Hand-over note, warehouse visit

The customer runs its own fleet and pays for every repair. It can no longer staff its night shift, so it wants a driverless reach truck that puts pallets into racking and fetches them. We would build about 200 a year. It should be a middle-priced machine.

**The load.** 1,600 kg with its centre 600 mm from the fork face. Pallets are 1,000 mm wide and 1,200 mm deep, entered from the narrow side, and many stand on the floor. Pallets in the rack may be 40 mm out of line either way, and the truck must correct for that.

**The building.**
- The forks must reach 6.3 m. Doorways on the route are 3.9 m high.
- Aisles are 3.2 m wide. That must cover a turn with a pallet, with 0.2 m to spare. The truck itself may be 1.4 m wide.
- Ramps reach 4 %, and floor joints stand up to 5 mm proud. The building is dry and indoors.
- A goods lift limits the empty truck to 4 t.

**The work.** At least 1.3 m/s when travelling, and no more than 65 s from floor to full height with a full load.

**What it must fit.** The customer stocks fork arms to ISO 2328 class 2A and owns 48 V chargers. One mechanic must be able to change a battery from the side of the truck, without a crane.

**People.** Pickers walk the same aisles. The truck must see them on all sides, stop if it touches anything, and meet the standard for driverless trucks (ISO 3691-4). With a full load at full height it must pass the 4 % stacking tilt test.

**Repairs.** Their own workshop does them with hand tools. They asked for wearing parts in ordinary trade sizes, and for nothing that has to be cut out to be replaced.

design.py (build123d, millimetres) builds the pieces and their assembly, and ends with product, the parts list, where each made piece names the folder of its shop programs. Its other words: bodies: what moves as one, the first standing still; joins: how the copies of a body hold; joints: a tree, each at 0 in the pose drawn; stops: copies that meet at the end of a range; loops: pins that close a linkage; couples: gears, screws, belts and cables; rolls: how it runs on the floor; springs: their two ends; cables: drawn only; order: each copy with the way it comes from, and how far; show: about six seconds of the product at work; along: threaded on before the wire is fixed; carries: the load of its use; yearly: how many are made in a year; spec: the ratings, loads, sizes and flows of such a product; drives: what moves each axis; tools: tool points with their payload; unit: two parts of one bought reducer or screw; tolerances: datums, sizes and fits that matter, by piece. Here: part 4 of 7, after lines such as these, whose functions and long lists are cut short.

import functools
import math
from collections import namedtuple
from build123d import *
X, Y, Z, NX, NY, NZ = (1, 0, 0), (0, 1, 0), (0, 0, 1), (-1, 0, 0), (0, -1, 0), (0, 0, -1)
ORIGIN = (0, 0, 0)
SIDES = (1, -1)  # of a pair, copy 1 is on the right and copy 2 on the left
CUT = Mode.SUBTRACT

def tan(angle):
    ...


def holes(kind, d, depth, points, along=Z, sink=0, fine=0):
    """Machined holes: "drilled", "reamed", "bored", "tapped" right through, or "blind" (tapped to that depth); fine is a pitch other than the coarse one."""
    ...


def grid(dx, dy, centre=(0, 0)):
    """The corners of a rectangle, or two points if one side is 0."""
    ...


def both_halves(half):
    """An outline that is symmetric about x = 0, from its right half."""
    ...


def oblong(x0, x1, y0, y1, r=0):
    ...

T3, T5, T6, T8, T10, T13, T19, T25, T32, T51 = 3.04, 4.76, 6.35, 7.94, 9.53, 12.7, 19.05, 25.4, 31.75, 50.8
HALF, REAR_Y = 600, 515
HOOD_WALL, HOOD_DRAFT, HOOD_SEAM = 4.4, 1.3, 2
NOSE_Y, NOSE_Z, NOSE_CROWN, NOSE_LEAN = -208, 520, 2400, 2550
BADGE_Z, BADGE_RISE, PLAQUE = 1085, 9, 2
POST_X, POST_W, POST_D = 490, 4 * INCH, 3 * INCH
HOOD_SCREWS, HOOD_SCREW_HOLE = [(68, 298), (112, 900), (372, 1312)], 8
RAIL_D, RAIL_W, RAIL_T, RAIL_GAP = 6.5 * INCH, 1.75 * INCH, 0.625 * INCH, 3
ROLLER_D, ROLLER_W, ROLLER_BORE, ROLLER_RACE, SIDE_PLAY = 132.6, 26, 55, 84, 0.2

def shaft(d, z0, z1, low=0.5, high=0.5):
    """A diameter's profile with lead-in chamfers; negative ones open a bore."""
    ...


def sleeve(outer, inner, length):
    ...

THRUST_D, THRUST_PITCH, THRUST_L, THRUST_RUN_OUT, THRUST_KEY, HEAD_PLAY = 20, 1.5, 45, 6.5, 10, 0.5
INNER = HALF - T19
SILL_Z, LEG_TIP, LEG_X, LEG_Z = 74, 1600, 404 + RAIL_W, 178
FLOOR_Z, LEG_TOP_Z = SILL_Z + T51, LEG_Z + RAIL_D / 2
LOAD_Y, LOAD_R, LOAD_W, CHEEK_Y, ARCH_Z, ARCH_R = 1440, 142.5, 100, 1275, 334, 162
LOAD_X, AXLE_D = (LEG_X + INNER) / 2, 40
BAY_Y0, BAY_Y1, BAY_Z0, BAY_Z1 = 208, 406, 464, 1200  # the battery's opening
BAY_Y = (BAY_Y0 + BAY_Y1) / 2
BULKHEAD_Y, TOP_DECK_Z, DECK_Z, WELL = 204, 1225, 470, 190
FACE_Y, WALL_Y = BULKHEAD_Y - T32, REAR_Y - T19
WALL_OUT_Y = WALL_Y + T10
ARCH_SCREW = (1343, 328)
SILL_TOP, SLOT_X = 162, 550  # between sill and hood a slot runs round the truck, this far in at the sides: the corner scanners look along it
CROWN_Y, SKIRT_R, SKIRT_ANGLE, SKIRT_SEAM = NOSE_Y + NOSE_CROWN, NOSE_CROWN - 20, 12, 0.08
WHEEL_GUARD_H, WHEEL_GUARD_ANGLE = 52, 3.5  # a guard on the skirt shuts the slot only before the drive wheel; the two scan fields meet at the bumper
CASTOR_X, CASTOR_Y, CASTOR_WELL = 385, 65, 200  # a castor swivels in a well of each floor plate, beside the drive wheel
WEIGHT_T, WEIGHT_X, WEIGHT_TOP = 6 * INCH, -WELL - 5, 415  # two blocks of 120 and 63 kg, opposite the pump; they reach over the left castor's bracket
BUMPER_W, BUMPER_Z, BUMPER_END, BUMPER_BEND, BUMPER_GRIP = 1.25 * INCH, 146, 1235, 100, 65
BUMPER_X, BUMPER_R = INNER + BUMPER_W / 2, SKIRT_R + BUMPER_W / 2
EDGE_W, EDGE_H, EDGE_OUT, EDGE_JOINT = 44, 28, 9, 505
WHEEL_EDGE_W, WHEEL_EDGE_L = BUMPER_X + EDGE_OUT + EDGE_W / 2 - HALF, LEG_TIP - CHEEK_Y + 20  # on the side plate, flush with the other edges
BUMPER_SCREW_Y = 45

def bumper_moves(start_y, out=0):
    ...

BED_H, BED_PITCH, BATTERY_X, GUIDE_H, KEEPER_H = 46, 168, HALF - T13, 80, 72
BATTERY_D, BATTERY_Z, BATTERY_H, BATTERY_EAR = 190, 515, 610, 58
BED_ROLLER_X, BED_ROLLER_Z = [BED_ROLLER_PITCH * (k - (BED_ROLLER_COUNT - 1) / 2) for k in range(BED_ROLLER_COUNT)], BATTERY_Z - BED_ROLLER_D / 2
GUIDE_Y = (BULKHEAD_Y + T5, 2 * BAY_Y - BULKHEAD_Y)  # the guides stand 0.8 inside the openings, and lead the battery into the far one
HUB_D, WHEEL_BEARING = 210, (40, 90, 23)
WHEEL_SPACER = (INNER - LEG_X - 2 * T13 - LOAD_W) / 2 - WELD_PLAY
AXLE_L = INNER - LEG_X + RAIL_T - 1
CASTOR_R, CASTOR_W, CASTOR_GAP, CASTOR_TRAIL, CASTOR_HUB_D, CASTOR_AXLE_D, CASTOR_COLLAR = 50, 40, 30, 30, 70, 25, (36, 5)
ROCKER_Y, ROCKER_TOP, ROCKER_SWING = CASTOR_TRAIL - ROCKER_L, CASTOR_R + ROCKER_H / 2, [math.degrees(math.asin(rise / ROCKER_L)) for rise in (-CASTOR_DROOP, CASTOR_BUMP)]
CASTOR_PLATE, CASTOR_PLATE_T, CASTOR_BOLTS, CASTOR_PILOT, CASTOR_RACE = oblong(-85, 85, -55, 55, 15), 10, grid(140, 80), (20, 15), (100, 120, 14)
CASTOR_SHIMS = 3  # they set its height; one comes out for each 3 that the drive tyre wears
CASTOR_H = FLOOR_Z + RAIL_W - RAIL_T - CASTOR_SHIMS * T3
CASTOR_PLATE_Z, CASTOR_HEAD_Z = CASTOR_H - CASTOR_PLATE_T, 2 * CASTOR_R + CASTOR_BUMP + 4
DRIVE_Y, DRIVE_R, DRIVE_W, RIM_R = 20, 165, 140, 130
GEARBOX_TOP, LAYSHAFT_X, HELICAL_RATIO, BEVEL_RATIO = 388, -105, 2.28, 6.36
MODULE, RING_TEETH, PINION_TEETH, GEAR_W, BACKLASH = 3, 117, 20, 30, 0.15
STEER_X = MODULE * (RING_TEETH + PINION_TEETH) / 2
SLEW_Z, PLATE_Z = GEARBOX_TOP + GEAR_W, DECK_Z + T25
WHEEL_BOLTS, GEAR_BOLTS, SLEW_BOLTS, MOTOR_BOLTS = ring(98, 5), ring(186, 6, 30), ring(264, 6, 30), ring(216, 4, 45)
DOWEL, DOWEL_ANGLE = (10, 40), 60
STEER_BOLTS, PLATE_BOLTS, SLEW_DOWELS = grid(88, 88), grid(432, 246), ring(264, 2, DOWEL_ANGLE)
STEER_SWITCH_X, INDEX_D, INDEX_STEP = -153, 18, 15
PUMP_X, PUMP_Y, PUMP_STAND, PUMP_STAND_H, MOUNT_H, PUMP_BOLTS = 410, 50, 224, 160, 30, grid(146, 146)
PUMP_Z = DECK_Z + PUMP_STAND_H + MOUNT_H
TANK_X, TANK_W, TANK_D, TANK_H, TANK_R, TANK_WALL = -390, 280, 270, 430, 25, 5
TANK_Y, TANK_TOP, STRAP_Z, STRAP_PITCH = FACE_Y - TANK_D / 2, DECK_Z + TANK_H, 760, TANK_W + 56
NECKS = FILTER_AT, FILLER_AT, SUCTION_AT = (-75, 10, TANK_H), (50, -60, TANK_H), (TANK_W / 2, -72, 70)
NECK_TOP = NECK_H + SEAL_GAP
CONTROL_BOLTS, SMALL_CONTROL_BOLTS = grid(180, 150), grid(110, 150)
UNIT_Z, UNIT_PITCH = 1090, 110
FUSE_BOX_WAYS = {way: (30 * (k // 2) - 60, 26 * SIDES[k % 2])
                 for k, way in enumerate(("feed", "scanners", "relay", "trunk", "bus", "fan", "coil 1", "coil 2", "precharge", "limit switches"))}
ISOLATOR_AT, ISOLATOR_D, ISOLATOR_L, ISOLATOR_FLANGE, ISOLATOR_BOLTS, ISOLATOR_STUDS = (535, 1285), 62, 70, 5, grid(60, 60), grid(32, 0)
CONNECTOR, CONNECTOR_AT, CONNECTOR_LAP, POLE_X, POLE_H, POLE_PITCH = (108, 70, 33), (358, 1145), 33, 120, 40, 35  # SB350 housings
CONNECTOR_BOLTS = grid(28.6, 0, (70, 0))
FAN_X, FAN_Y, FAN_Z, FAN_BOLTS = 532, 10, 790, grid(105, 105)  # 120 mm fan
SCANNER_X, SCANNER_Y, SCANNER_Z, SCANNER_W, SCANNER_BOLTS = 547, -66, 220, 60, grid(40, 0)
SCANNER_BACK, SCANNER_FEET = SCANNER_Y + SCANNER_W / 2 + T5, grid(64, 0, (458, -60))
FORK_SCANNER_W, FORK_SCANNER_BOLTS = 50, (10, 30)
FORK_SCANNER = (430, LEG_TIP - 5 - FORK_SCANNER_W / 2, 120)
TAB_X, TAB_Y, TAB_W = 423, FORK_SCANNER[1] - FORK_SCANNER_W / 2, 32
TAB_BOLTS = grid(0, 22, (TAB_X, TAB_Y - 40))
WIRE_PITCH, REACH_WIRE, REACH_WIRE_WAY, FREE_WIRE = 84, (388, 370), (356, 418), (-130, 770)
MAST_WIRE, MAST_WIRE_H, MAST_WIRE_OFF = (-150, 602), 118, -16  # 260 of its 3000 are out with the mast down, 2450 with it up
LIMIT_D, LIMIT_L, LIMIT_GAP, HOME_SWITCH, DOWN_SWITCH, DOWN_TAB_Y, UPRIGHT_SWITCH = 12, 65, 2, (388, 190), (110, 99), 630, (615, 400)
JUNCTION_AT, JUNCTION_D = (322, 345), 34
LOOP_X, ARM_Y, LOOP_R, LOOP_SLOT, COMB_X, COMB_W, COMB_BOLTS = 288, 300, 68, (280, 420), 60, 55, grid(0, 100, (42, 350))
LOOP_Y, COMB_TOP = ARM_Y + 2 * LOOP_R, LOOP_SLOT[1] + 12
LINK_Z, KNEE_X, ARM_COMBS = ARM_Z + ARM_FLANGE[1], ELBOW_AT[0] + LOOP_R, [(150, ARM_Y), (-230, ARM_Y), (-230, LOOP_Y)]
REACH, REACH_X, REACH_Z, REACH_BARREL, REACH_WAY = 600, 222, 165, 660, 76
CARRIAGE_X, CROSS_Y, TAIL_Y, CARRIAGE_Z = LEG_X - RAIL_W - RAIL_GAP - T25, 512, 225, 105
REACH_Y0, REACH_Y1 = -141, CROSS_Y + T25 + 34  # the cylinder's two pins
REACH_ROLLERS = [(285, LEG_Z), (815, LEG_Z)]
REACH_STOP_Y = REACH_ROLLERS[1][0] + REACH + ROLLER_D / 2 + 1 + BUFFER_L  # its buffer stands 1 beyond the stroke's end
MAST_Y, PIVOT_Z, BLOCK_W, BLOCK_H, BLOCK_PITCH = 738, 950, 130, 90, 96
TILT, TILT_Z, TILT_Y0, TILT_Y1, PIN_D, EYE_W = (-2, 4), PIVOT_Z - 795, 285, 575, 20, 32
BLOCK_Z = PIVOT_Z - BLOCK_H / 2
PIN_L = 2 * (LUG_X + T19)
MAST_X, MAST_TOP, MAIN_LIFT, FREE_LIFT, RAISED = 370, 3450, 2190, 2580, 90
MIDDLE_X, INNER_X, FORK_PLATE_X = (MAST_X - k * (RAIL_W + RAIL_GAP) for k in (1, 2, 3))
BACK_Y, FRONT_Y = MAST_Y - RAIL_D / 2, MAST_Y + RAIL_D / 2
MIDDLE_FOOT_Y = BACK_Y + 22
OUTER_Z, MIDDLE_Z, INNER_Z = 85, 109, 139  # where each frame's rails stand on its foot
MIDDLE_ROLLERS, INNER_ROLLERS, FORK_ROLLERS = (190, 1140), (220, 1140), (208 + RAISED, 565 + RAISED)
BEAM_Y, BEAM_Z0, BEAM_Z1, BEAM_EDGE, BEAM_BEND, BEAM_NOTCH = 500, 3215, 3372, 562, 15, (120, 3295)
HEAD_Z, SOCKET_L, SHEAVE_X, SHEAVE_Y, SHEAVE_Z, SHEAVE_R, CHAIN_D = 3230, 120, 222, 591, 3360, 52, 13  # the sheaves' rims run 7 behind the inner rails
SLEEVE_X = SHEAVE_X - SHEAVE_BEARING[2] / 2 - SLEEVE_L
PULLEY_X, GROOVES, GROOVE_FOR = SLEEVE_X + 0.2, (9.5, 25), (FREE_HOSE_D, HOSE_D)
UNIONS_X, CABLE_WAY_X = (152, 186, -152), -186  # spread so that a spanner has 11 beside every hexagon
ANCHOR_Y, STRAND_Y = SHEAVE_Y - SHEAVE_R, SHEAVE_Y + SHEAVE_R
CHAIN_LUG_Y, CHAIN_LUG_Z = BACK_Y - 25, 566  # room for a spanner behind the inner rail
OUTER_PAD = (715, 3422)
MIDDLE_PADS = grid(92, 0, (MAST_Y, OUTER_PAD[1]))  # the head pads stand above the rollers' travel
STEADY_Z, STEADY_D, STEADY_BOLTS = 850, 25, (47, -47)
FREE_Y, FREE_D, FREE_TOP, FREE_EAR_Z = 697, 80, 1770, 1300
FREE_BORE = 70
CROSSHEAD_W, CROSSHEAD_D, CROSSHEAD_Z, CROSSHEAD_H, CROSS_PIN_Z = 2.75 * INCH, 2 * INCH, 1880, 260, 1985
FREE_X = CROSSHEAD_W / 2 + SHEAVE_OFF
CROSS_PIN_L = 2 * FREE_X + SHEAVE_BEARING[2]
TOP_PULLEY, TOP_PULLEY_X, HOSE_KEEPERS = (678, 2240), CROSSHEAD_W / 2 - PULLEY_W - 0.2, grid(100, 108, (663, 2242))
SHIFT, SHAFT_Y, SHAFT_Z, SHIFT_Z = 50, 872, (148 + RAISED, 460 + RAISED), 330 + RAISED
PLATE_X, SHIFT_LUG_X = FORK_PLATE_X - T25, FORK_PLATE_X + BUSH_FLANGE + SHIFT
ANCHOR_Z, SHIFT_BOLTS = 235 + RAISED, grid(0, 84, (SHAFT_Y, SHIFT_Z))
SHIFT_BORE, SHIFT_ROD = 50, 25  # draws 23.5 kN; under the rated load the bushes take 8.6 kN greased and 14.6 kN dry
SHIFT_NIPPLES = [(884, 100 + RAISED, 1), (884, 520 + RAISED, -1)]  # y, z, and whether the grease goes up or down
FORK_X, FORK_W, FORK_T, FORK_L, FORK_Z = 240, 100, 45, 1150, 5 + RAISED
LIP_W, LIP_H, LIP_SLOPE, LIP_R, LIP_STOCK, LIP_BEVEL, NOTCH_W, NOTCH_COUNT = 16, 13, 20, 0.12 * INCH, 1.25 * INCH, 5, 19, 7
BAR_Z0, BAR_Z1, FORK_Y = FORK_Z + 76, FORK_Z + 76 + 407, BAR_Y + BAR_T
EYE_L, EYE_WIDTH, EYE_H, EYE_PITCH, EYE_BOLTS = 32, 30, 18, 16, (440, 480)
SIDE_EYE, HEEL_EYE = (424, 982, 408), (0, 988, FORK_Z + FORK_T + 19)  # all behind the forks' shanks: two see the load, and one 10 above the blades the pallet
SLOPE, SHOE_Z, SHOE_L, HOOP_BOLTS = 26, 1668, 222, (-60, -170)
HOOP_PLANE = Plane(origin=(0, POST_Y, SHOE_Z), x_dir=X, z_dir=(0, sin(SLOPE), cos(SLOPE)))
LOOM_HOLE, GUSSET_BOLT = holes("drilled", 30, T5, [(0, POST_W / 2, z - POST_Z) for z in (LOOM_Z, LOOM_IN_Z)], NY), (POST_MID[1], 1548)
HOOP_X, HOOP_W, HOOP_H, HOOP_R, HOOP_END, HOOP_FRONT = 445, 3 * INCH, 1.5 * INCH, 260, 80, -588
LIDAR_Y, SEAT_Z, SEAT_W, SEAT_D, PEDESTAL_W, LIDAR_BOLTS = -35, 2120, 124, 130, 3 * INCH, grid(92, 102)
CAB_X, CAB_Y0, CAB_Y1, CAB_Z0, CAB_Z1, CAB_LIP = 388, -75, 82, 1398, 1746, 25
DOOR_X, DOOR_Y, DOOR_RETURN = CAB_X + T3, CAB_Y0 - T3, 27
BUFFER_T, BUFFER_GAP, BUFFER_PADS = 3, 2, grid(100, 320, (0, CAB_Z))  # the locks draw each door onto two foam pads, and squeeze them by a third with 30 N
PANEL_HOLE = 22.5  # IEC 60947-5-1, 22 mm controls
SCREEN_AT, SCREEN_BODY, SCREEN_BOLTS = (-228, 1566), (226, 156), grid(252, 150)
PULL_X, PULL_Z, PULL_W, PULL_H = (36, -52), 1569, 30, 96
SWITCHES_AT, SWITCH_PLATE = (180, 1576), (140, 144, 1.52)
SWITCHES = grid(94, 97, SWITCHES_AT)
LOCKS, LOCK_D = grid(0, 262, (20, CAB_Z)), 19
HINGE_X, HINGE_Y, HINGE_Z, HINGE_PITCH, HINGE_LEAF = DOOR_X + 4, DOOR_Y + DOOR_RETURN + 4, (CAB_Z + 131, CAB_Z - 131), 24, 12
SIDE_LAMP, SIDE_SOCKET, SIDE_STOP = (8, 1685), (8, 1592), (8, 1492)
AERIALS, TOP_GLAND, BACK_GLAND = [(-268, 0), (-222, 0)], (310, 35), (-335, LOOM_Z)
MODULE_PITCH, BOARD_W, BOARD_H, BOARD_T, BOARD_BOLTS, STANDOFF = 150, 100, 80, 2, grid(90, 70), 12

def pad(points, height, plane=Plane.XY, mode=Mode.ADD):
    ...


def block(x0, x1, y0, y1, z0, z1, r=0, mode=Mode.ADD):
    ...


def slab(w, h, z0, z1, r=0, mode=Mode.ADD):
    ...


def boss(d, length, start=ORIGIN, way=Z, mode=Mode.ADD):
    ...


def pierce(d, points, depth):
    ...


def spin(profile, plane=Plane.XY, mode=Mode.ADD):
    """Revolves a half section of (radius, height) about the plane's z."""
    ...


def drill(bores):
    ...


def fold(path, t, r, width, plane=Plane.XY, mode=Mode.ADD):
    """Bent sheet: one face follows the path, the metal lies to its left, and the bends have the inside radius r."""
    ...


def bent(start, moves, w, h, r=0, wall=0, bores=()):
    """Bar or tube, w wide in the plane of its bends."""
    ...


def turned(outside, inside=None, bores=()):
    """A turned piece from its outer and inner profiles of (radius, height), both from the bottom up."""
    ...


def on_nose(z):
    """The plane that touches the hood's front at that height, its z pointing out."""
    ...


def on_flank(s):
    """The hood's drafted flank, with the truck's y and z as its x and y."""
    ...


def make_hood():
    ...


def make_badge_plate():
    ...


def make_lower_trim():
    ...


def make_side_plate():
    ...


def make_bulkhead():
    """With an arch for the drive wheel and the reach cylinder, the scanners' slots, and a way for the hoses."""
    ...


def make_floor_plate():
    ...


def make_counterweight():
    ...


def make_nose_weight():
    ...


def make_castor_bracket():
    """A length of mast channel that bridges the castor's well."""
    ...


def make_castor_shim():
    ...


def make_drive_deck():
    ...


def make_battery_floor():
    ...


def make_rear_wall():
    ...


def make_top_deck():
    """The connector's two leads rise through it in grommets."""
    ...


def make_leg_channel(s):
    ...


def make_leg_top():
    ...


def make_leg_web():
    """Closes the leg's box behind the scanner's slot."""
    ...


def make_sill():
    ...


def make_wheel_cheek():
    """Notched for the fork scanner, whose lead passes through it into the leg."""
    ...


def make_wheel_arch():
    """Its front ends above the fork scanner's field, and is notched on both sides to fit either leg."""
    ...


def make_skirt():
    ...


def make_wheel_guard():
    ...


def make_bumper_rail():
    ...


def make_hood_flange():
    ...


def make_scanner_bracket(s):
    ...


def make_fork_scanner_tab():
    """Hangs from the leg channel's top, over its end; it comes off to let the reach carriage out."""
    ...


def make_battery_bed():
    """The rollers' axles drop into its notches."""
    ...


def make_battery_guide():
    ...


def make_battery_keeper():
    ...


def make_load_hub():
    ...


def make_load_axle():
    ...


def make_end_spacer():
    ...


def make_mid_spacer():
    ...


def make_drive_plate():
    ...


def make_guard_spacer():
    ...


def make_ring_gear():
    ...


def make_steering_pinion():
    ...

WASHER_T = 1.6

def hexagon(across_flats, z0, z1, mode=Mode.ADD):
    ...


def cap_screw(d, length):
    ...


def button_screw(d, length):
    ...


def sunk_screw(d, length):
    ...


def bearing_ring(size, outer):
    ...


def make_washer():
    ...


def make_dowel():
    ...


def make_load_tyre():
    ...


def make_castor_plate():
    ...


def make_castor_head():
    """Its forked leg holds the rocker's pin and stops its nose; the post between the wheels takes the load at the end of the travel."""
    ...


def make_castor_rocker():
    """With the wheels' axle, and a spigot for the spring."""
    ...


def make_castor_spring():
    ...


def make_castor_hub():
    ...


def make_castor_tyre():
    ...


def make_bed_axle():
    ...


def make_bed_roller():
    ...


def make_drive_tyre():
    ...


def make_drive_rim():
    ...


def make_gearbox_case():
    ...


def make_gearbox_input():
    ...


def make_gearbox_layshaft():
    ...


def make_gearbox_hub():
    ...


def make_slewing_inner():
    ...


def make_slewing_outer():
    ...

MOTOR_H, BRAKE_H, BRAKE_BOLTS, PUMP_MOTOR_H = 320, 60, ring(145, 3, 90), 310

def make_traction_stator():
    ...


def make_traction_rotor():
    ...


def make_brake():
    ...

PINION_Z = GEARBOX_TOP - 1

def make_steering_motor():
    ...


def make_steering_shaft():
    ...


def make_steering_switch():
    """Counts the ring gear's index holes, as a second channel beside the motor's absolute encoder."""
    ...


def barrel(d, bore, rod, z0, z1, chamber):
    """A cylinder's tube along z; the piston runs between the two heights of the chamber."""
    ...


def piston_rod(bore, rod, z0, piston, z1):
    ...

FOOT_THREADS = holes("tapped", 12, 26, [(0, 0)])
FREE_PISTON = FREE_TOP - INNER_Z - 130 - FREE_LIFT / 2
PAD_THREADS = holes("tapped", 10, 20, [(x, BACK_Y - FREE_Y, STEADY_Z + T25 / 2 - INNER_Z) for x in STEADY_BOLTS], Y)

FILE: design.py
def make_free_barrel():
    """With a mounting pad, and the ears on which its two chains are anchored."""
    z = FREE_EAR_Z - INNER_Z
    with BuildPart() as piece:
        pad(both_halves([(FREE_X + 20, -SHEAVE_R - 20, 10), (FREE_X + 20, -30), (34, 0)]), T25, Plane.XY.offset(z - T25))
        pierce(FREE_D - 2, [(0, 0, z - T25)], T25)
        pierce(16.5, [(s * FREE_X, -SHEAVE_R, z - T25) for s in SIDES], T25)
        block(-60, 60, BACK_Y - FREE_Y, BACK_Y - FREE_Y + 24, STEADY_Z - INNER_Z, STEADY_Z - INNER_Z + T25)
        pierce(FREE_D - 2, [(0, 0, STEADY_Z - INNER_Z)], T25)
        barrel(FREE_D, FREE_BORE, 50, 0, FREE_TOP - INNER_Z, (FREE_PISTON, FREE_PISTON + 60 + FREE_LIFT / 2))
        drill(FOOT_THREADS + PAD_THREADS)
    return piece.part


def make_free_rod():
    top = CROSSHEAD_Z - INNER_Z
    return turned(piston_rod(FREE_BORE, 50, FREE_PISTON + RAISED / 2, 60, top) + shaft(20, top, top + 28, 0, 1))


SHIFT_THREADS = holes("tapped", 12, 24, [(0, 0, SHIFT_LUG_X - PLATE_X)], NZ)


def make_shift_barrel():
    with BuildPart() as piece:
        slab(64, 108, -14, 0, 10)
        pierce(30, [(0, 0, -14)], 14)
        barrel(SHIFT_BORE + 10, SHIFT_BORE, SHIFT_ROD, -165, 0, (-50 - 2 * SHIFT, -25))
        pierce(11, [(y - SHAFT_Y, z - SHIFT_Z, -14) for y, z in SHIFT_BOLTS], 14)
    return piece.part


def make_shift_rod():
    return turned(piston_rod(SHIFT_BORE, SHIFT_ROD, -50 - SHIFT, 25, SHIFT_LUG_X - PLATE_X), bores=SHIFT_THREADS)


HOOK_T, HOOK_D, HOOK_GRIP, LATCH_THREAD = 25, 36, 11, 20
LATCH_AT = (0, -13, BAR_Z1 - FORK_Z + HOOK_T)
FORK_TIP = FORK_T + FORK_L
TIP_SENSOR, TIP_BOLTS = (0, FORK_TIP - 80, FORK_T - 5), grid(0, 20)
FORK_LEAD = [(FORK_T / 2, 300), (FORK_T / 2, FORK_T / 2), (FORK_TIP - 114, FORK_T - 9)]  # a groove in the flank, near the neutral line
FORK_THREADS = holes("tapped", LATCH_THREAD, HOOK_T, [LATCH_AT], NZ, fine=1.5) + holes("tapped", 3, 5, [(0, TIP_SENSOR[1] + y, TIP_SENSOR[2]) for _, y in TIP_BOLTS])


def make_fork():
    """ISO 2328 class 2A, with a pocket under its tip for a sensor; its origin is under the heel."""
    low, high, tip = BAR_Z0 - FORK_Z - 1, BAR_Z1 - FORK_Z, FORK_TIP
    side, behind = Plane.YZ.offset(-FORK_W / 2), -LIP_W - 0.3
    with BuildPart() as piece:
        pad([(0, 0, 50), (600, 0), (tip, FORK_T - 12), (tip, FORK_T), (FORK_T, FORK_T, 22), (FORK_T, high + 45, 15), (0, high + 45)], FORK_W, side)
        for z, s in ((high, 1), (low, -1)):
            nose = z - s * HOOK_GRIP
            pad([(0, z), (behind, z), (behind - HOOK_GRIP * tan(LIP_SLOPE), nose), (-HOOK_D, nose), (-HOOK_D, z + s * HOOK_T, 8), (0, z + s * HOOK_T)], FORK_W, side)
        pad(both_halves([(FORK_W / 2, -40), (FORK_W / 2, tip - 90), (28, tip, 20)]), 600, mode=Mode.INTERSECT)
        block(-11, 11, tip - 128, tip, 0, TIP_SENSOR[2], mode=CUT)
        block(-FORK_W / 2, 0, tip - 128, tip - 100, 0, TIP_SENSOR[2], mode=CUT)
        fold([(y - 3, z - 3) for y, z in FORK_LEAD], 6, 10, 6, side, CUT)
        boss(17, HOOK_T + HOOK_GRIP, LATCH_AT, NZ, CUT)
        drill(FORK_THREADS)
    return piece.part


def make_fork_latch():
    """Its sprung pin stands in a notch of the upper fork bar, and is lifted by the knob."""
    with BuildPart() as piece:
        add(turned(shaft(16, -HOOK_T - HOOK_GRIP, -22, 1, 0) + shaft(LATCH_THREAD, -22, 0, 0.5, 0) + shaft(24, 0, 22, 0, 0) + shaft(10, 22, 36, 0, 0) + shaft(25, 36, 50, 2, 3)))
        hexagon(22, 22, 32)
    return piece.part


def make_tip_sensor():
    with BuildPart() as piece:
        slab(20, 36, -8, 0, 2)
        pierce(3.4, [(*p, -8) for p in TIP_BOLTS], 8)
    return piece.part


# ---------------------------------------------------------------- bought electrics


CHARGE_Y, CHARGE_Z, CHARGE_FLANGE, CHARGE_BOLTS = 18, 1014, 4, grid(78, 74)
BATTERY_THREADS = holes("tapped", 6, 12, [(BATTERY_X, CHARGE_Y + y, CHARGE_Z - BATTERY_Z + z) for y, z in CHARGE_BOLTS], NX)


def make_battery():
    """Its end walls rise into lifting ears."""
    with BuildPart() as piece:
        slab(2 * BATTERY_X, BATTERY_D, 0, BATTERY_H, 3)
        for x in (BATTERY_X - 6, -BATTERY_X):
            pad(both_halves([(BATTERY_D / 2 - 3, BATTERY_H), (BATTERY_D / 2 - 3, BATTERY_H + BATTERY_EAR, 18)]), 6, Plane.YZ.offset(x))
            pad(oblong(-45, 45, BATTERY_H + 10, BATTERY_H + 42, 14), 6, Plane.YZ.offset(x), CUT)
        for s in SIDES:
            for y, _ in grid(112, 0):  # screws of the end walls
                boss(10, 3, (s * BATTERY_X, y, 35), (s, 0, 0))
        block(POLE_X - 70, POLE_X - 10, -40, 40, BATTERY_H, BATTERY_H + POLE_H, 6)
        for p in grid(0, POLE_PITCH, (POLE_X, 0)):  # glands of its two leads, which lie along the lid
            boss(26, 10, (*p, BATTERY_H + POLE_H / 2), NX)
        drill(BATTERY_THREADS)
    return piece.part


def make_charging_socket():
    with BuildPart() as piece:
        slab(96, 92, 0, CHARGE_FLANGE, 10)
        spin([(0, CHARGE_FLANGE), *shaft(76, CHARGE_FLANGE, 26, 0, 0), *shaft(84, 26, 36, 0, 4), (0, 36)])
        block(-20, 20, 34, 48, CHARGE_FLANGE, 34, 3)
        pierce(6.6, [(*p, 0) for p in CHARGE_BOLTS], CHARGE_FLANGE)
    return piece.part


def make_battery_connector():
    length, width, height = CONNECTOR
    with BuildPart() as piece:
        block(0, length, -width / 2, width / 2, 0, height, 3)
        block(0, CONNECTOR_LAP, 4 - width / 2, width / 2 - 4, 4, height - 4, mode=CUT)
        pierce(6.6, CONNECTOR_BOLTS, height)
    return piece.part


def make_battery_plug():
    length, width, height = CONNECTOR
    with BuildPart() as piece:
        block(CONNECTOR_LAP - length, 0, -width / 2, width / 2, 0, height, 3)
        block(0, CONNECTOR_LAP, 4 - width / 2, width / 2 - 4, 4, height - 4)  # its sprung contacts hook over those of the fixed half
    return piece.part


STUD_Z, STUD_H = -50, 84


def controller(w, bolts):
    """A motor controller: base plate, cover, five power studs (B+, B-, U, V, W) and a signal socket."""
    with BuildPart() as piece:
        slab(w, 170, 0, 8, 6)
        slab(w - 6, 132, 8, STUD_H - 14, 8)
        for k in range(-2, 3):
            boss(14, 14, (k * w / 5.5, STUD_Z, STUD_H - 14))
        block(-30, 30, 30, 56, STUD_H - 14, STUD_H, 4)
        pierce(6.6, bolts, 8)
    return piece.part


def make_motor_controller():
    return controller(200, CONTROL_BOLTS)


def make_steering_controller():
    return controller(130, SMALL_CONTROL_BOLTS)


def flanged_unit(w, pitch, depth, flange, hole, sockets):
    """A case with a screw flange above and below, and its sockets or studs on the front."""
    with BuildPart() as piece:
        slab(w, pitch + 18, 0, flange, 4)
        slab(w, pitch - 22, flange, depth - 8, 4)
        for x, y in sockets:
            block(x - 9, x + 9, y - 8, y + 8, depth - 8, depth, 2)
        pierce(hole, grid(0, pitch), flange)
    return piece.part


def make_contactor():
    return flanged_unit(70, UNIT_PITCH, 90, 8, 6.6, grid(40, 0) + [(0, 30)])


def make_fuse_holder():
    return flanged_unit(44, UNIT_PITCH, 50, 8, 6.6, grid(0, 60))


def make_fuse_block():
    return flanged_unit(56, UNIT_PITCH, 50, 8, 6.6, grid(28, 60))


def make_converter():
    return flanged_unit(160, UNIT_PITCH, 66, 8, 6.6, grid(100, 0))


def make_safety_relay():
    return flanged_unit(56, UNIT_PITCH, 66, 8, 6.6, grid(28, 60))


def make_fuse_box():
    return flanged_unit(154, UNIT_PITCH, 50, 8, 6.6, FUSE_BOX_WAYS.values())


def make_precharge_module():
    return flanged_unit(70, UNIT_PITCH, 50, 8, 6.6, grid(40, 0, (0, 26)) + [(-20, -26)])


def make_junction_box():
    return flanged_unit(50, UNIT_PITCH, JUNCTION_D, 8, 6.6, grid(24, 60))


def make_limit_switch():
    return turned(shaft(LIMIT_D, 0, LIMIT_L))


def make_isolator():
    with BuildPart() as piece:
        slab(76, 76, 0, ISOLATOR_FLANGE, 6)
        boss(ISOLATOR_D, ISOLATOR_L - 14, way=NZ)
        for p in ISOLATOR_STUDS:
            boss(20, ISOLATOR_L, p, NZ)
        spin([(0, -20.05), (12.05, -20.05), (12.05, -13.95), (8.05, -13.95), (8.05, ISOLATOR_FLANGE), (0, ISOLATOR_FLANGE)], mode=CUT)
        pierce(6.6, ISOLATOR_BOLTS, ISOLATOR_FLANGE)
    return piece.part


def make_isolator_handle():
    with BuildPart() as piece:
        add(turned(shaft(24, -20, -14, 0, 0) + shaft(16, -14, ISOLATOR_FLANGE + 1, 0, 0) + shaft(50, ISOLATOR_FLANGE + 1, 16, 0, 2)))
        slab(14, 60, 12, 40, 5)
        boss(8, 14, (-7, 18, 29), X, CUT)  # for a padlock
    return piece.part


def make_computer():
    return flanged_unit(190, MODULE_PITCH, 62, 3, 3.6, grid(120, 80) + grid(40, 80))


def make_safety_controller():
    return flanged_unit(110, MODULE_PITCH, 62, 3, 3.6, grid(70, 80) + grid(0, 80))


def make_radio():
    return flanged_unit(90, MODULE_PITCH, 42, 3, 3.6, grid(50, 80))


def make_draw_wire():
    with BuildPart() as piece:
        slab(WIRE_PITCH + 16, 46, 0, 8, 5)
        slab(62, 46, 8, 56, 8)
        boss(12, 64)
        pierce(6.6, grid(WIRE_PITCH, 0), 8)
    return piece.part


def make_lift_encoder():
    with BuildPart() as piece:
        slab(WIRE_PITCH + 16, 46, 0, 8, 5)
        slab(62, 46, 8, MAST_WIRE_H, 8)
        boss(12, MAST_WIRE_H + 8, (0, MAST_WIRE_OFF))
        pierce(6.6, grid(WIRE_PITCH, 0), 8)
    return piece.part


def make_fan():
    with BuildPart() as piece:
        slab(120, 120, 0, 25, 6)
        boss(114, 25, mode=CUT)
        boss(44, 25)
        for x in range(-50, 51, 10):  # finger guard
            block(x - 1, x + 1, -58, 58, 23, 25)
        pierce(4.5, FAN_BOLTS, 25)
    return piece.part


SCANNER_THREADS = holes("tapped", 5, 10, [(x, SCANNER_W / 2, 0) for x, _ in SCANNER_BOLTS], NY)


def make_scanner():
    """Drawn head down, as it hangs at the corners and looks out between hood and bumper."""
    with BuildPart() as piece:
        slab(SCANNER_W, SCANNER_W, -24, 28, 8)
        spin([(0, -56), (20, -56, 4), (26, -24), (0, -24)])
        pad(oblong(-20, 20, -20, 10, 8), 1, Plane.XZ.offset(SCANNER_W / 2 - 1), CUT)  # display, with its lamp and key
        for x in (-9, 9):
            boss(8, 1, (x, 1 - SCANNER_W / 2, -10), NY)
        drill(SCANNER_THREADS)
    return piece.part


FORK_SCANNER_THREADS = holes("tapped", 5, 10, [(s * (FORK_SCANNER[0] - TAB_X), -FORK_SCANNER_W / 2, z) for s in SIDES for z in FORK_SCANNER_BOLTS], Y)


def make_fork_scanner():
    with BuildPart() as piece:
        slab(FORK_SCANNER_W, FORK_SCANNER_W, 0, 40, 5)
        spin([(0, -30), (19, -30, 4), (23, 0), (0, 0)])
        drill(FORK_SCANNER_THREADS)
    return piece.part


def make_front_edge():
    return bent((BUMPER_X + EDGE_OUT, EDGE_JOINT, 0), bumper_moves(EDGE_JOINT, EDGE_OUT), EDGE_W, EDGE_H, 11)


def make_side_edge():
    return bent(ORIGIN, [BUMPER_END + 12 - EDGE_JOINT], EDGE_W, EDGE_H, 11)


def make_wheel_edge():
    """Goes on beside the load wheel, where the bumper has ended; it lies below the axle's screw."""
    return bent(ORIGIN, [WHEEL_EDGE_L], WHEEL_EDGE_W, EDGE_H, 6)


LIDAR_THREADS = holes("tapped", 5, 10, LIDAR_BOLTS)


def make_lidar():
    with BuildPart() as piece:
        slab(106, 116, 0, 86, 6)
        spin([(0, 86), (25, 86), (25, 134), (53, 134), (53, 138), (40, 143), (0, 143)])
        drill(LIDAR_THREADS)
    return piece.part


def make_lidar_window():
    return turned([(41, 86), (37, 134)], shaft(50, 86, 134, 0, 0))


CAMERA_THREADS = holes("tapped", 5, 10, grid(120, 0), NZ)


def make_camera():
    with BuildPart() as piece:
        slab(184, 52, -44, 0, 10)
        for x in (-60, 0, 60):
            boss(14, 2, (x, -26, -32), Y, CUT)
        drill(CAMERA_THREADS)
    return piece.part


EYE_THREADS = holes("tapped", 5, 10, grid(EYE_PITCH, 0))


def make_pallet_eye():
    with BuildPart() as piece:
        slab(EYE_WIDTH, EYE_L, 0, EYE_H, 3)
        boss(12, 1, (0, EYE_L / 2, EYE_H / 2), NY, CUT)  # its lens
        drill(EYE_THREADS)
    return piece.part


def make_beacon():
    return turned(shaft(16, -16, 0, 1, 0) + shaft(52, 0, 52, 1, 0) + shaft(54, 52, 60))


def make_beacon_top():
    return turned([(26, 60), (25, 98, 8)])


def dome(d, z0, z1):
    return [(d / 2, z0), (d / 2 - 2, z1, d / 4)]


def make_mast_lamp_base():
    return turned(shaft(8, -12, 0, 0.5, 0) + shaft(50, 0, 14, 0, 0) + shaft(80, 14, 38, 3, 0))


def make_mast_lamp():
    return turned(dome(78, 38, 88))


STEM = shaft(22, -32, 0, 1, 0)


def make_side_lamp():
    return turned(STEM + shaft(40, 0, 10, 0, 0) + dome(66, 10, 58))


def make_stop_button():
    return turned(STEM + shaft(28, 0, 14, 0, 0) + dome(40, 14, 32))


def make_stop_collar():
    return turned(*sleeve(60, PANEL_HOLE, 2))


def make_service_socket():
    with BuildPart() as piece:
        add(turned(STEM))
        slab(76, 88, 0, 5, 8)
        for w, h, y in ((12, 14, 20), (18, 20, -20)):
            block(-w / 2, w / 2, y - h / 2, y + h / 2, 1, 5, mode=CUT)
    return piece.part

def make_buzzer():
    return turned(STEM + shaft(30, 0, 12, 0, 2))


def make_start_button():
    return turned(STEM + shaft(32, 0, 9, 0, 1) + dome(26, 9, 17))


def selector(grip, height):
    with BuildPart() as piece:
        add(turned(STEM + shaft(30, 0, 11, 0, 2)))
        slab(grip, 24, 11, height, 1)
    return piece.part


def make_selector():
    return selector(8, 26)


def make_key_switch():
    return selector(2.5, 36)


def make_spare_key():
    """It hangs by its ring from the key in the lock."""
    with BuildPart() as piece:
        for d, y, mode in ((14, -7, Mode.ADD), (11.6, -7, CUT), (20, -23, Mode.ADD)):
            boss(d, 2, (0, y, -1), mode=mode)
        pad(both_halves([(3.5, -30), (3.5, -53), (1, -56)]), 2, Plane.XY.offset(-1))
    return piece.part


def make_aerial():
    return turned(shaft(22, -14, 0, 1, 0) + shaft(28, 0, 8, 0, 2) + [(6.5, 8), (5, 150, 4)])


@functools.cache
def grommet(t):
    return turned(shaft(32, -t - 2, -t, 1, 0) + shaft(29.8, -t, 0, 0, 0) + shaft(36, 0, 2, 0, 1), shaft(20, -t - 2, 2, -1, -1))


def make_gland():
    return turned(shaft(22, -14, 0, 1, 0) + shaft(28, 0, 20, 0, 4), shaft(15, -14, 20, 0, 0))


@functools.cache
def panel_nut(d):
    with BuildPart() as piece:
        hexagon(d + 5, 0, 5)
        boss(d, 5, mode=CUT)
    return piece.part


SCREEN_THREADS = holes("tapped", 4, 6, SCREEN_BOLTS)


def make_touch_panel():
    with BuildPart() as piece:
        slab(274, 188, 0, 8, 10)
        slab(*SCREEN_BODY, -36, 0, 3)
        slab(218, 132, 6, 8, mode=CUT)
        drill(SCREEN_THREADS)
    return piece.part


def make_touch_glass():
    with BuildPart() as piece:
        slab(215, 129, 6, 7)
    return piece.part


def make_door_pull():
    with BuildPart() as piece:
        slab(PULL_W + 9, PULL_H + 10, 0, 2, 2)
        pad(both_halves([(PULL_H / 2 - 0.1, 0), (PULL_H / 2 - 0.1, -T3 - 0.1), (PULL_H / 2 + 0.4, -T3 - 0.1), (PULL_H / 2 - 1, -16)]), PULL_W - 0.2, Plane.YZ.offset(0.1 - PULL_W / 2))
        slab(PULL_W - 4, PULL_H - 5, -14, 2, 2, CUT)
    return piece.part


def make_door_buffer():
    with BuildPart() as piece:
        slab(40, 10, 0, BUFFER_T)
    return piece.part


def make_lock_barrel():
    return turned(shaft(LOCK_D, -14, 0, 1, 0) + shaft(24, 0, 5, 0, 1.5), shaft(12.06, -14, 5, 0, 0))


PLUG_THREADS = holes("tapped", 4, 9, [(0, 0, -16.8)])


def make_lock_plug():
    with BuildPart() as piece:
        add(turned(shaft(12, -14.05, 5.05, 0, 0) + shaft(15, 5.05, 7, 0, 0)))
        slab(3, 18, 7, 30, 1)
        slab(5.9, 5.9, -16.8, -14.05)
        drill(PLUG_THREADS)
    return piece.part


def make_lock_cam():
    """Cranked, to reach behind the cabinet's lip; its ramped edges draw the door in."""
    grip = -2 * T3 - BUFFER_GAP
    with BuildPart() as piece:
        pad([(-9, -14.05), (18, -14.05), (18, grip), (32, grip), (32, grip - 3), (21, grip - 3), (21, -17), (-9, -17)], 14, Plane.YZ.offset(-7))
        for s in SIDES:
            pad([(s * 2, grip), (s * 7, grip), (s * 7, grip - 1.5)], 11, Plane.XZ.offset(-32), CUT)
        slab(6, 6, -17, -14, mode=CUT)
    return piece.part


def make_hinge_frame_leaf():
    with BuildPart() as piece:
        block(CAB_X - HINGE_X, -1, 2, HINGE_LEAF + 7, -21, 21)
        boss(10, 42, (0, 0, -21))
        slab(12, 12, -7.1, 7.1, mode=CUT)
        boss(4, 42, (0, 0, -21))
        for _, z in grid(0, HINGE_PITCH):
            boss(3.6, 8, (-1, HINGE_LEAF, z), NX, CUT)
    return piece.part


def make_hinge_door_leaf():
    with BuildPart() as piece:
        block(-4, -1, -HINGE_LEAF - 7, -6, -21, 21)
        block(-4, -1, -7, -2, -7, 7)
        boss(10, 14, (0, 0, -7))
        boss(4.08, 14, (0, 0, -7), mode=CUT)
        for _, z in grid(0, HINGE_PITCH):
            boss(3.6, 3, (-1, -HINGE_LEAF, z), NX, CUT)
    return piece.part


def make_standoff():
    return turned(shaft(4.2, 0, STANDOFF, 0, 0), shaft(3, 0, STANDOFF, 0, 0))


# ---------------------------------------------------------------- places


def at(point, way=Z, x=None):
    return Plane(origin=point, z_dir=way, x_dir=x).location


def out(s, x, y, z):
    """On side s, pointing away from the middle."""
    return at((s * x, y, z), (s, 0, 0), (0, s, 0))


def inward(s, x, y, z):
    return at((s * x, y, z), (-s, 0, 0), (0, -s, 0))


def front(y, centre=(0, 0)):
    """On a wall that faces the nose."""
    return at((centre[0], y, centre[1]), NY, X)


def back(y, centre=(0, 0)):
    return at((centre[0], y, centre[1]), Y, NX)


def upright(s, x, t, y=0, z=0):
    """A plate drawn in the truck's y and z, its inner face x from the middle."""
    return at((x if s > 0 else -x - t, y, z), X, Y)


def level(s, z, t):
    """A plate drawn for the right side; on the left it is turned over."""
    return Pos(0, 0, z) if s > 0 else Pos(0, 0, z + t) * Rot(0, 180, 0)


def rail(s, x, z):
    return Pos(s * x, MAST_Y, z) * Rot(0, 0, 90 * s)


def up(z):
    return Pos(0, 0, z)


ROLLERS = [(body, s, x, y, z) for body, x, places in (
    ("reach carriage", CARRIAGE_X + T25, REACH_ROLLERS), ("middle frame", MIDDLE_X, [(MAST_Y, z) for z in MIDDLE_ROLLERS]),
    ("inner frame", INNER_X, [(MAST_Y, z) for z in INNER_ROLLERS]), ("fork carriage", FORK_PLATE_X, [(MAST_Y, z) for z in FORK_ROLLERS])) for y, z in places for s in SIDES]
SHEAVES = [("middle frame", s, SHEAVE_X, SHEAVE_Y, SHEAVE_Z) for s in SIDES] + [("free-lift rod", s, FREE_X, FREE_Y, CROSS_PIN_Z) for s in SIDES]
PULLEYS = [("middle frame", s, PULLEY_X, SHEAVE_Y, SHEAVE_Z) for s in SIDES] + [("free-lift rod", s, TOP_PULLEY_X, *TOP_PULLEY) for s in SIDES]
REACH_PINS = [at((REACH_X - s * PIN_L / 2, y, REACH_Z), (s, 0, 0), Y) for s, y in zip(SIDES, (REACH_Y0, REACH_Y1))]  # the same pins as the tilt cylinder's
PIN_ENDS = ([inward(s, SLEEVE_X, SHEAVE_Y, SHEAVE_Z) for s in SIDES] + [out(s, CROSS_PIN_L / 2, FREE_Y, CROSS_PIN_Z) for s in SIDES]
            + [out(1, PIN_L / 2, y, TILT_Z) for y in (TILT_Y0, TILT_Y1)] + [at((STEER_X, DRIVE_Y, PINION_Z), NZ)] + [pin * up(PIN_L) for pin in REACH_PINS])
ANCHORS = [(s * x, y, z, t) for x, y, z, t in ((SHEAVE_X, ANCHOR_Y, BEAM_Z0 + T10, T10), (SHEAVE_X, CHAIN_LUG_Y, CHAIN_LUG_Z, T25), (FREE_X, FREE_Y - SHEAVE_R, FREE_EAR_Z, T25),
                                               (FREE_X, FREE_Y + SHEAVE_R, ANCHOR_Z + T25, T25)) for s in SIDES]
WHEELS = [out(s, LOAD_X - LOAD_W / 2, LOAD_Y, LOAD_R) for s in SIDES]
WHEEL_SEATS = [wheel * up(z) for z in (0, LOAD_W - WHEEL_BEARING[2]) for wheel in WHEELS]
CASTORS = [Pos(s * CASTOR_X, CASTOR_Y, 0) for s in SIDES]
CASTOR_WHEELS = [castor * out(s, CASTOR_GAP / 2, CASTOR_TRAIL, CASTOR_R) for s in SIDES for castor in CASTORS]
ON_AXLE, ON_DRIVE, ON_TANK = out(1, 0, DRIVE_Y, DRIVE_R), Pos(0, DRIVE_Y, 0), Pos(TANK_X, TANK_Y, DECK_Z)
ON_STEER, ON_PUMP, ON_HOOP = Pos(STEER_X, DRIVE_Y, 0), Pos(PUMP_X, PUMP_Y, PUMP_Z), HOOP_PLANE.location
MESHED = Rot(0, 0, 180 / PINION_TEETH)
COOLER_Y, PANEL_Y, SWITCH_Y = FACE_Y - T10, CAB_Y1 - T3, DOOR_Y - SWITCH_PLATE[2]
HINGES = [at((s * HINGE_X, HINGE_Y, z), (0, 0, s), (s, 0, 0)) for z in HINGE_Z for s in SIDES]
PANEL_NUTS = ([inward(s, CAB_X - T3, *p) for p in (SIDE_LAMP, SIDE_SOCKET, SIDE_STOP) for s in SIDES] + [at((*p, CAB_Z1 - T3), NZ) for p in (*AERIALS, TOP_GLAND)]
              + [front(PANEL_Y, BACK_GLAND)] + [back(CAB_Y0, p) for p in SWITCHES])
HOOD_SEATS = [on_flank(s).location * at((y - 0.3, z, 0), (0, 0, s)) for y, z in HOOD_SCREWS for s in SIDES]
BOSSES = [inward(s, POST_X, *GUSSET_BOLT) for s in SIDES] + [ON_HOOP * Pos(s * HOOP_X, y, T13) for y in HOOP_BOLTS for s in SIDES]
COMB_SEATS = [back(BULKHEAD_Y, (LOOP_X, 0)), out(1, COMB_X, LOOP_Y, 0)] + [out(1, *p, 0) for p in ARM_COMBS]
THRUST_SEATS = [inward(s, x + RAIL_W + RAIL_GAP - RAIL_T - SIDE_PLAY, y, z) for _, s, x, y, z in ROLLERS]
HEAD_SEATS = [out(s, x + HEAD_PLAY, *p) for x, places in ((MIDDLE_X, [OUTER_PAD]), (INNER_X, MIDDLE_PADS)) for p in places for s in SIDES]
LIMITS = [(front(TAIL_Y - LIMIT_GAP, HOME_SWITCH), front(FACE_Y, HOME_SWITCH)), (front(MIDDLE_FOOT_Y - LIMIT_GAP, DOWN_SWITCH), front(DOWN_TAB_Y - T6, DOWN_SWITCH)),
          (out(-1, MAST_X + LIMIT_GAP, *UPRIGHT_SWITCH), out(-1, CARRIAGE_X + T25, *UPRIGHT_SWITCH))]  # each switch and its nut
NECK_SEATS = [ON_TANK * Pos(FILTER_AT), ON_TANK * Pos(FILLER_AT), ON_TANK * at(SUCTION_AT, X, Z)]
ON_TAIL, ON_CONNECTOR = NECK_SEATS[2] * up(NECK_TOP), front(WALL_Y, CONNECTOR_AT) * Rot(0, 0, 180)
EDGE_Z = BUMPER_Z - (BUMPER_W + EDGE_H) / 2
NIPPLES = [Pos(s * (CARRIAGE_X + T25 / 2), MAST_Y, BLOCK_Z + BLOCK_H) for s in SIDES] + [at((s * (PLATE_X + T25 / 2), y, z), (0, 0, -way)) for y, z, way in SHIFT_NIPPLES for s in SIDES]
UNIONS = [at((x, ANCHOR_Y, BEAM_Z0 + T10), Z, Y) for x in UNIONS_X]
ENCODERS = [back(BULKHEAD_Y, REACH_WIRE) * Rot(0, 0, 90), Pos(*MAST_WIRE, OUTER_Z), Pos(*FREE_WIRE, INNER_Z)]
REACH_STOPS = [at((s * (LEG_X - RAIL_T - T25 / 2), REACH_STOP_Y, LEG_Z), Y, (s, 0, 0)) for s in SIDES]
FORKS = [Pos(s * FORK_X, FORK_Y, FORK_Z) for s in SIDES]
EYES = [Pos(s * SIDE_EYE[0], *SIDE_EYE[1:]) for s in SIDES] + [Pos(HEEL_EYE) * Rot(0, 180, 0)]

if __name__ == "__main__":
    one = functools.cache(lambda make: make())
    assembly = Compound(children=[
        front(BULKHEAD_Y) * make_bulkhead(),  # Bulkhead-1
        *[upright(s, INNER, T19) * one(make_side_plate) for s in SIDES],  # Side plate
        *[level(s, SILL_Z, T51) * one(make_floor_plate) for s in SIDES],  # Floor plate
        *[level(s, DECK_Z - T32, T32) * one(make_drive_deck) for s in SIDES],  # Drive deck
        up(BAY_Z0 - T13) * make_battery_floor(),  # Battery floor-1
        front(WALL_OUT_Y) * make_rear_wall(),  # Rear wall-1
        up(TOP_DECK_Z) * make_top_deck(),  # Top deck-1
        at((LEG_X, BULKHEAD_Y, LEG_Z), Y, NZ) * make_leg_channel(1),  # Right leg channel-1
        at((-LEG_X, BULKHEAD_Y, LEG_Z), Y, Z) * make_leg_channel(-1),  # Left leg channel-1
        *[level(s, LEG_TOP_Z - T6, T6) * one(make_leg_top) for s in SIDES],  # Leg top
        *[upright(s, INNER - T13, T13) * one(make_sill) for s in SIDES],  # Sill
        *[upright(s, SLOT_X - T6, T6) * one(make_leg_web) for s in SIDES],  # Leg web
        front(FACE_Y) * make_counterweight(),  # Counterweight-1
        front(FACE_Y - WEIGHT_T) * make_nose_weight(),  # Nose weight-1
        *[castor * at((-CASTOR_WELL / 2, 0, FLOOR_Z + RAIL_W), X, NY) * one(make_castor_bracket) for castor in CASTORS],  # Castor bracket
        *[upright(s, x, T13) * one(make_wheel_cheek) for x in (LEG_X, INNER - T13) for s in SIDES],  # Wheel cheek
        *[upright(s, LEG_X, INNER - LEG_X) * one(make_wheel_arch) for s in SIDES],  # Wheel arch
        *[Pos(0, CROWN_Y, SILL_Z) * Rot(0, 0, a) * Pos(0, -SKIRT_R, 0) * one(make_skirt) for a in (SKIRT_SEAM, -SKIRT_SEAM - SKIRT_ANGLE)],  # Skirt
        Pos(0, CROWN_Y, SILL_TOP) * Rot(0, 0, -WHEEL_GUARD_ANGLE) * Pos(0, -SKIRT_R, 0) * make_wheel_guard(),  # Wheel guard-1
        up(BUMPER_Z) * make_bumper_rail(),  # Bumper rail-1
        *[out(s, *p) * button_screw(6, 8) for p in ((BUMPER_X + BUMPER_W / 2, BUMPER_SCREW_Y, BUMPER_Z), (HALF, *ARCH_SCREW)) for s in SIDES],  # Flank screw
        up(EDGE_Z) * make_front_edge(),  # Front safety edge-1
        *[Pos(s * (BUMPER_X + EDGE_OUT), BUMPER_END + 16, EDGE_Z) * one(make_side_edge) for s in SIDES],  # Side safety edge
        *[Pos(s * (HALF + WHEEL_EDGE_W / 2), LEG_TIP, EDGE_Z) * one(make_wheel_edge) for s in SIDES],  # Wheel safety edge
        *[on_flank(s).location * Pos(-0.3, 0, -T6 / 2 - s * (HOOD_WALL + 0.15 + T6 / 2)) * one(make_hood_flange) for s in SIDES],  # Hood flange
        make_hood(),  # Hood-1
        on_nose(BADGE_Z).location * up(BADGE_RISE) * make_badge_plate(),  # Badge plate-1
        front(NOSE_Y) * make_lower_trim(),  # Lower trim-1
        *[seat * one(make_washer) for seat in HOOD_SEATS],  # Hood washer
        *[seat * up(WASHER_T) * button_screw(6, 12) for seat in HOOD_SEATS],  # Hood screw
        make_scanner_bracket(1),  # Right scanner bracket-1
        make_scanner_bracket(-1),  # Left scanner bracket-1
        *[Pos(s * x, y, FLOOR_Z + T5) * button_screw(8, 16) for x, y in SCANNER_FEET for s in SIDES],  # Scanner foot screw
        *[Pos(s * SCANNER_X, SCANNER_Y, SCANNER_Z) * one(make_scanner) for s in SIDES],  # Corner scanner
        *[back(SCANNER_BACK, (s * SCANNER_X + x, SCANNER_Z)) * button_screw(5, 12) for x, _ in SCANNER_BOLTS for s in SIDES],  # Scanner screw
        *[Pos(s * TAB_X, 0, 0) * one(make_fork_scanner_tab) for s in SIDES],  # Fork scanner tab
        *[Pos(s * FORK_SCANNER[0], *FORK_SCANNER[1:]) * one(make_fork_scanner) for s in SIDES],  # Fork scanner
        *[front(TAB_Y - T5, (s * TAB_X, FORK_SCANNER[2] + z)) * button_screw(5, 12) for z in FORK_SCANNER_BOLTS for s in SIDES],  # Scanner screw
        *[Pos(s * x, y, LEG_TOP_Z + T5) * button_screw(6, 12) for x, y in TAB_BOLTS for s in SIDES],  # Tab screw

        *[front(BAY_Y + y + T19 / 2) * one(make_battery_bed) for y, _ in grid(BED_PITCH, 0)],  # Battery bed
        *[front(y) * one(make_battery_guide) for y in GUIDE_Y],  # Battery guide
        *[front(BAY_Y, (x, BED_ROLLER_Z)) * one(make_bed_axle) for x in BED_ROLLER_X],  # Battery roller axle
        *[front(BAY_Y, (x, BED_ROLLER_Z)) * one(make_bed_roller) for x in BED_ROLLER_X],  # Battery roller
        Pos(0, BAY_Y, BATTERY_Z) * make_battery(),  # Battery-1
        out(1, BATTERY_X, BAY_Y + CHARGE_Y, CHARGE_Z) * make_charging_socket(),  # Charging socket-1
        *[out(1, BATTERY_X + CHARGE_FLANGE, BAY_Y + CHARGE_Y + y, CHARGE_Z + z) * button_screw(6, 12) for y, z in CHARGE_BOLTS],  # Socket screw
        *[out(s, BATTERY_X, BAY_Y, BAY_Z0) * one(make_battery_keeper) for s in SIDES],  # Battery keeper
        *[out(s, HALF, BAY_Y + y, BAY_Z0 + BED_H / 2) * sunk_screw(10, 35) for y, _ in grid(BED_PITCH, 0) for s in SIDES],  # Keeper screw

        *[wheel * one(make_load_hub) for wheel in WHEELS],  # Load hub
        *[wheel * one(make_load_tyre) for wheel in WHEELS],  # Load tyre
        *[seat * bearing_ring(WHEEL_BEARING, False) for seat in WHEEL_SEATS],  # Wheel bearing inner
        *[seat * bearing_ring(WHEEL_BEARING, True) for seat in WHEEL_SEATS],  # Wheel bearing outer
        *[wheel * up(WHEEL_BEARING[2]) * one(make_mid_spacer) for wheel in WHEELS],  # Mid spacer
        *[wheel * up(z) * one(make_end_spacer) for z in (-WHEEL_SPACER, LOAD_W) for wheel in WHEELS],  # End spacer
        *[out(s, INNER - AXLE_L, LOAD_Y, LOAD_R) * one(make_load_axle) for s in SIDES],  # Load axle
        *[out(s, HALF, LOAD_Y, LOAD_R) * button_screw(8, 35) for s in SIDES],  # Axle screw

        *[castor * one(make_castor_plate) for castor in CASTORS],  # Castor plate
        *[castor * one(make_castor_head) for castor in CASTORS],  # Castor head
        *[castor * one(make_castor_rocker) for castor in CASTORS],  # Castor rocker
        *[castor * up(ROCKER_TOP) * one(make_castor_spring) for castor in CASTORS],  # Castor spring
        *[wheel * one(make_castor_hub) for wheel in CASTOR_WHEELS],  # Castor hub
        *[wheel * one(make_castor_tyre) for wheel in CASTOR_WHEELS],  # Castor tyre
        *[castor * up(CASTOR_H + k * T3) * one(make_castor_shim) for k in range(CASTOR_SHIMS) for castor in CASTORS],  # Castor shim
        *[castor * at((*p, CASTOR_PLATE_Z), NZ) * cap_screw(10, 30) for p in CASTOR_BOLTS for castor in CASTORS],  # Castor screw

        ON_AXLE * make_drive_tyre(),  # Drive tyre-1
        ON_AXLE * make_drive_rim(),  # Drive rim-1
        *[ON_AXLE * Pos(*p) * cap_screw(12, 35) for p in WHEEL_BOLTS],  # Wheel screw
        ON_AXLE * make_gearbox_hub(),  # Gearbox hub-1
        ON_DRIVE * up(DRIVE_R) * make_gearbox_case(),  # Gearbox case-1
        ON_DRIVE * up(DRIVE_R) * make_gearbox_input(),  # Gearbox input-1
        ON_DRIVE * Pos(LAYSHAFT_X, 0, DRIVE_R) * make_gearbox_layshaft(),  # Gearbox layshaft-1
        ON_DRIVE * up(GEARBOX_TOP) * make_ring_gear(),  # Ring gear-1
        ON_DRIVE * up(SLEW_Z) * make_slewing_inner(),  # Slewing bearing inner-1
        ON_DRIVE * up(SLEW_Z) * make_slewing_outer(),  # Slewing bearing outer-1
        *[ON_DRIVE * Pos(*p, SLEW_Z + 37) * cap_screw(10, 80) for p in GEAR_BOLTS],  # Ring gear screw
        ON_DRIVE * up(DECK_Z) * make_drive_plate(),  # Drive plate-1
        *[ON_DRIVE * Pos(*p, PLATE_Z) * cap_screw(12, 45) for p in SLEW_BOLTS],  # Slewing screw
        *[ON_DRIVE * Pos(*p, PLATE_Z - DOWEL[1]) * one(make_dowel) for p in SLEW_DOWELS],  # Slewing dowel
        *[ON_DRIVE * Pos(*p, PLATE_Z) * cap_screw(16, 55) for p in PLATE_BOLTS],  # Drive plate screw
        ON_DRIVE * up(PLATE_Z) * make_traction_stator(),  # Traction stator-1
        ON_DRIVE * up(PLATE_Z) * make_traction_rotor(),  # Traction rotor-1
        *[ON_DRIVE * Pos(*p, PLATE_Z + 14) * cap_screw(10, 30) for p in MOTOR_BOLTS],  # Motor screw
        ON_DRIVE * up(PLATE_Z + MOTOR_H) * make_brake(),  # Brake-1
        *[ON_DRIVE * Pos(*p, PLATE_Z + MOTOR_H + BRAKE_H) * cap_screw(8, 70) for p in BRAKE_BOLTS],  # Brake screw
        ON_STEER * up(PLATE_Z) * make_steering_motor(),  # Steering motor-1
        ON_STEER * up(PLATE_Z) * MESHED * make_steering_shaft(),  # Steering shaft-1
        ON_STEER * up(PINION_Z) * MESHED * make_steering_pinion(),  # Steering pinion-1
        *[ON_STEER * Pos(*p, PLATE_Z + 12) * cap_screw(8, 25) for p in STEER_BOLTS],  # Steering screw
        ON_DRIVE * Pos(STEER_SWITCH_X, 0, PLATE_Z) * make_steering_switch(),  # Steering sensor-1
        *[back(BULKHEAD_Y) * level(s, 0, T8) * one(make_guard_spacer) for s in SIDES],  # Guard spacer
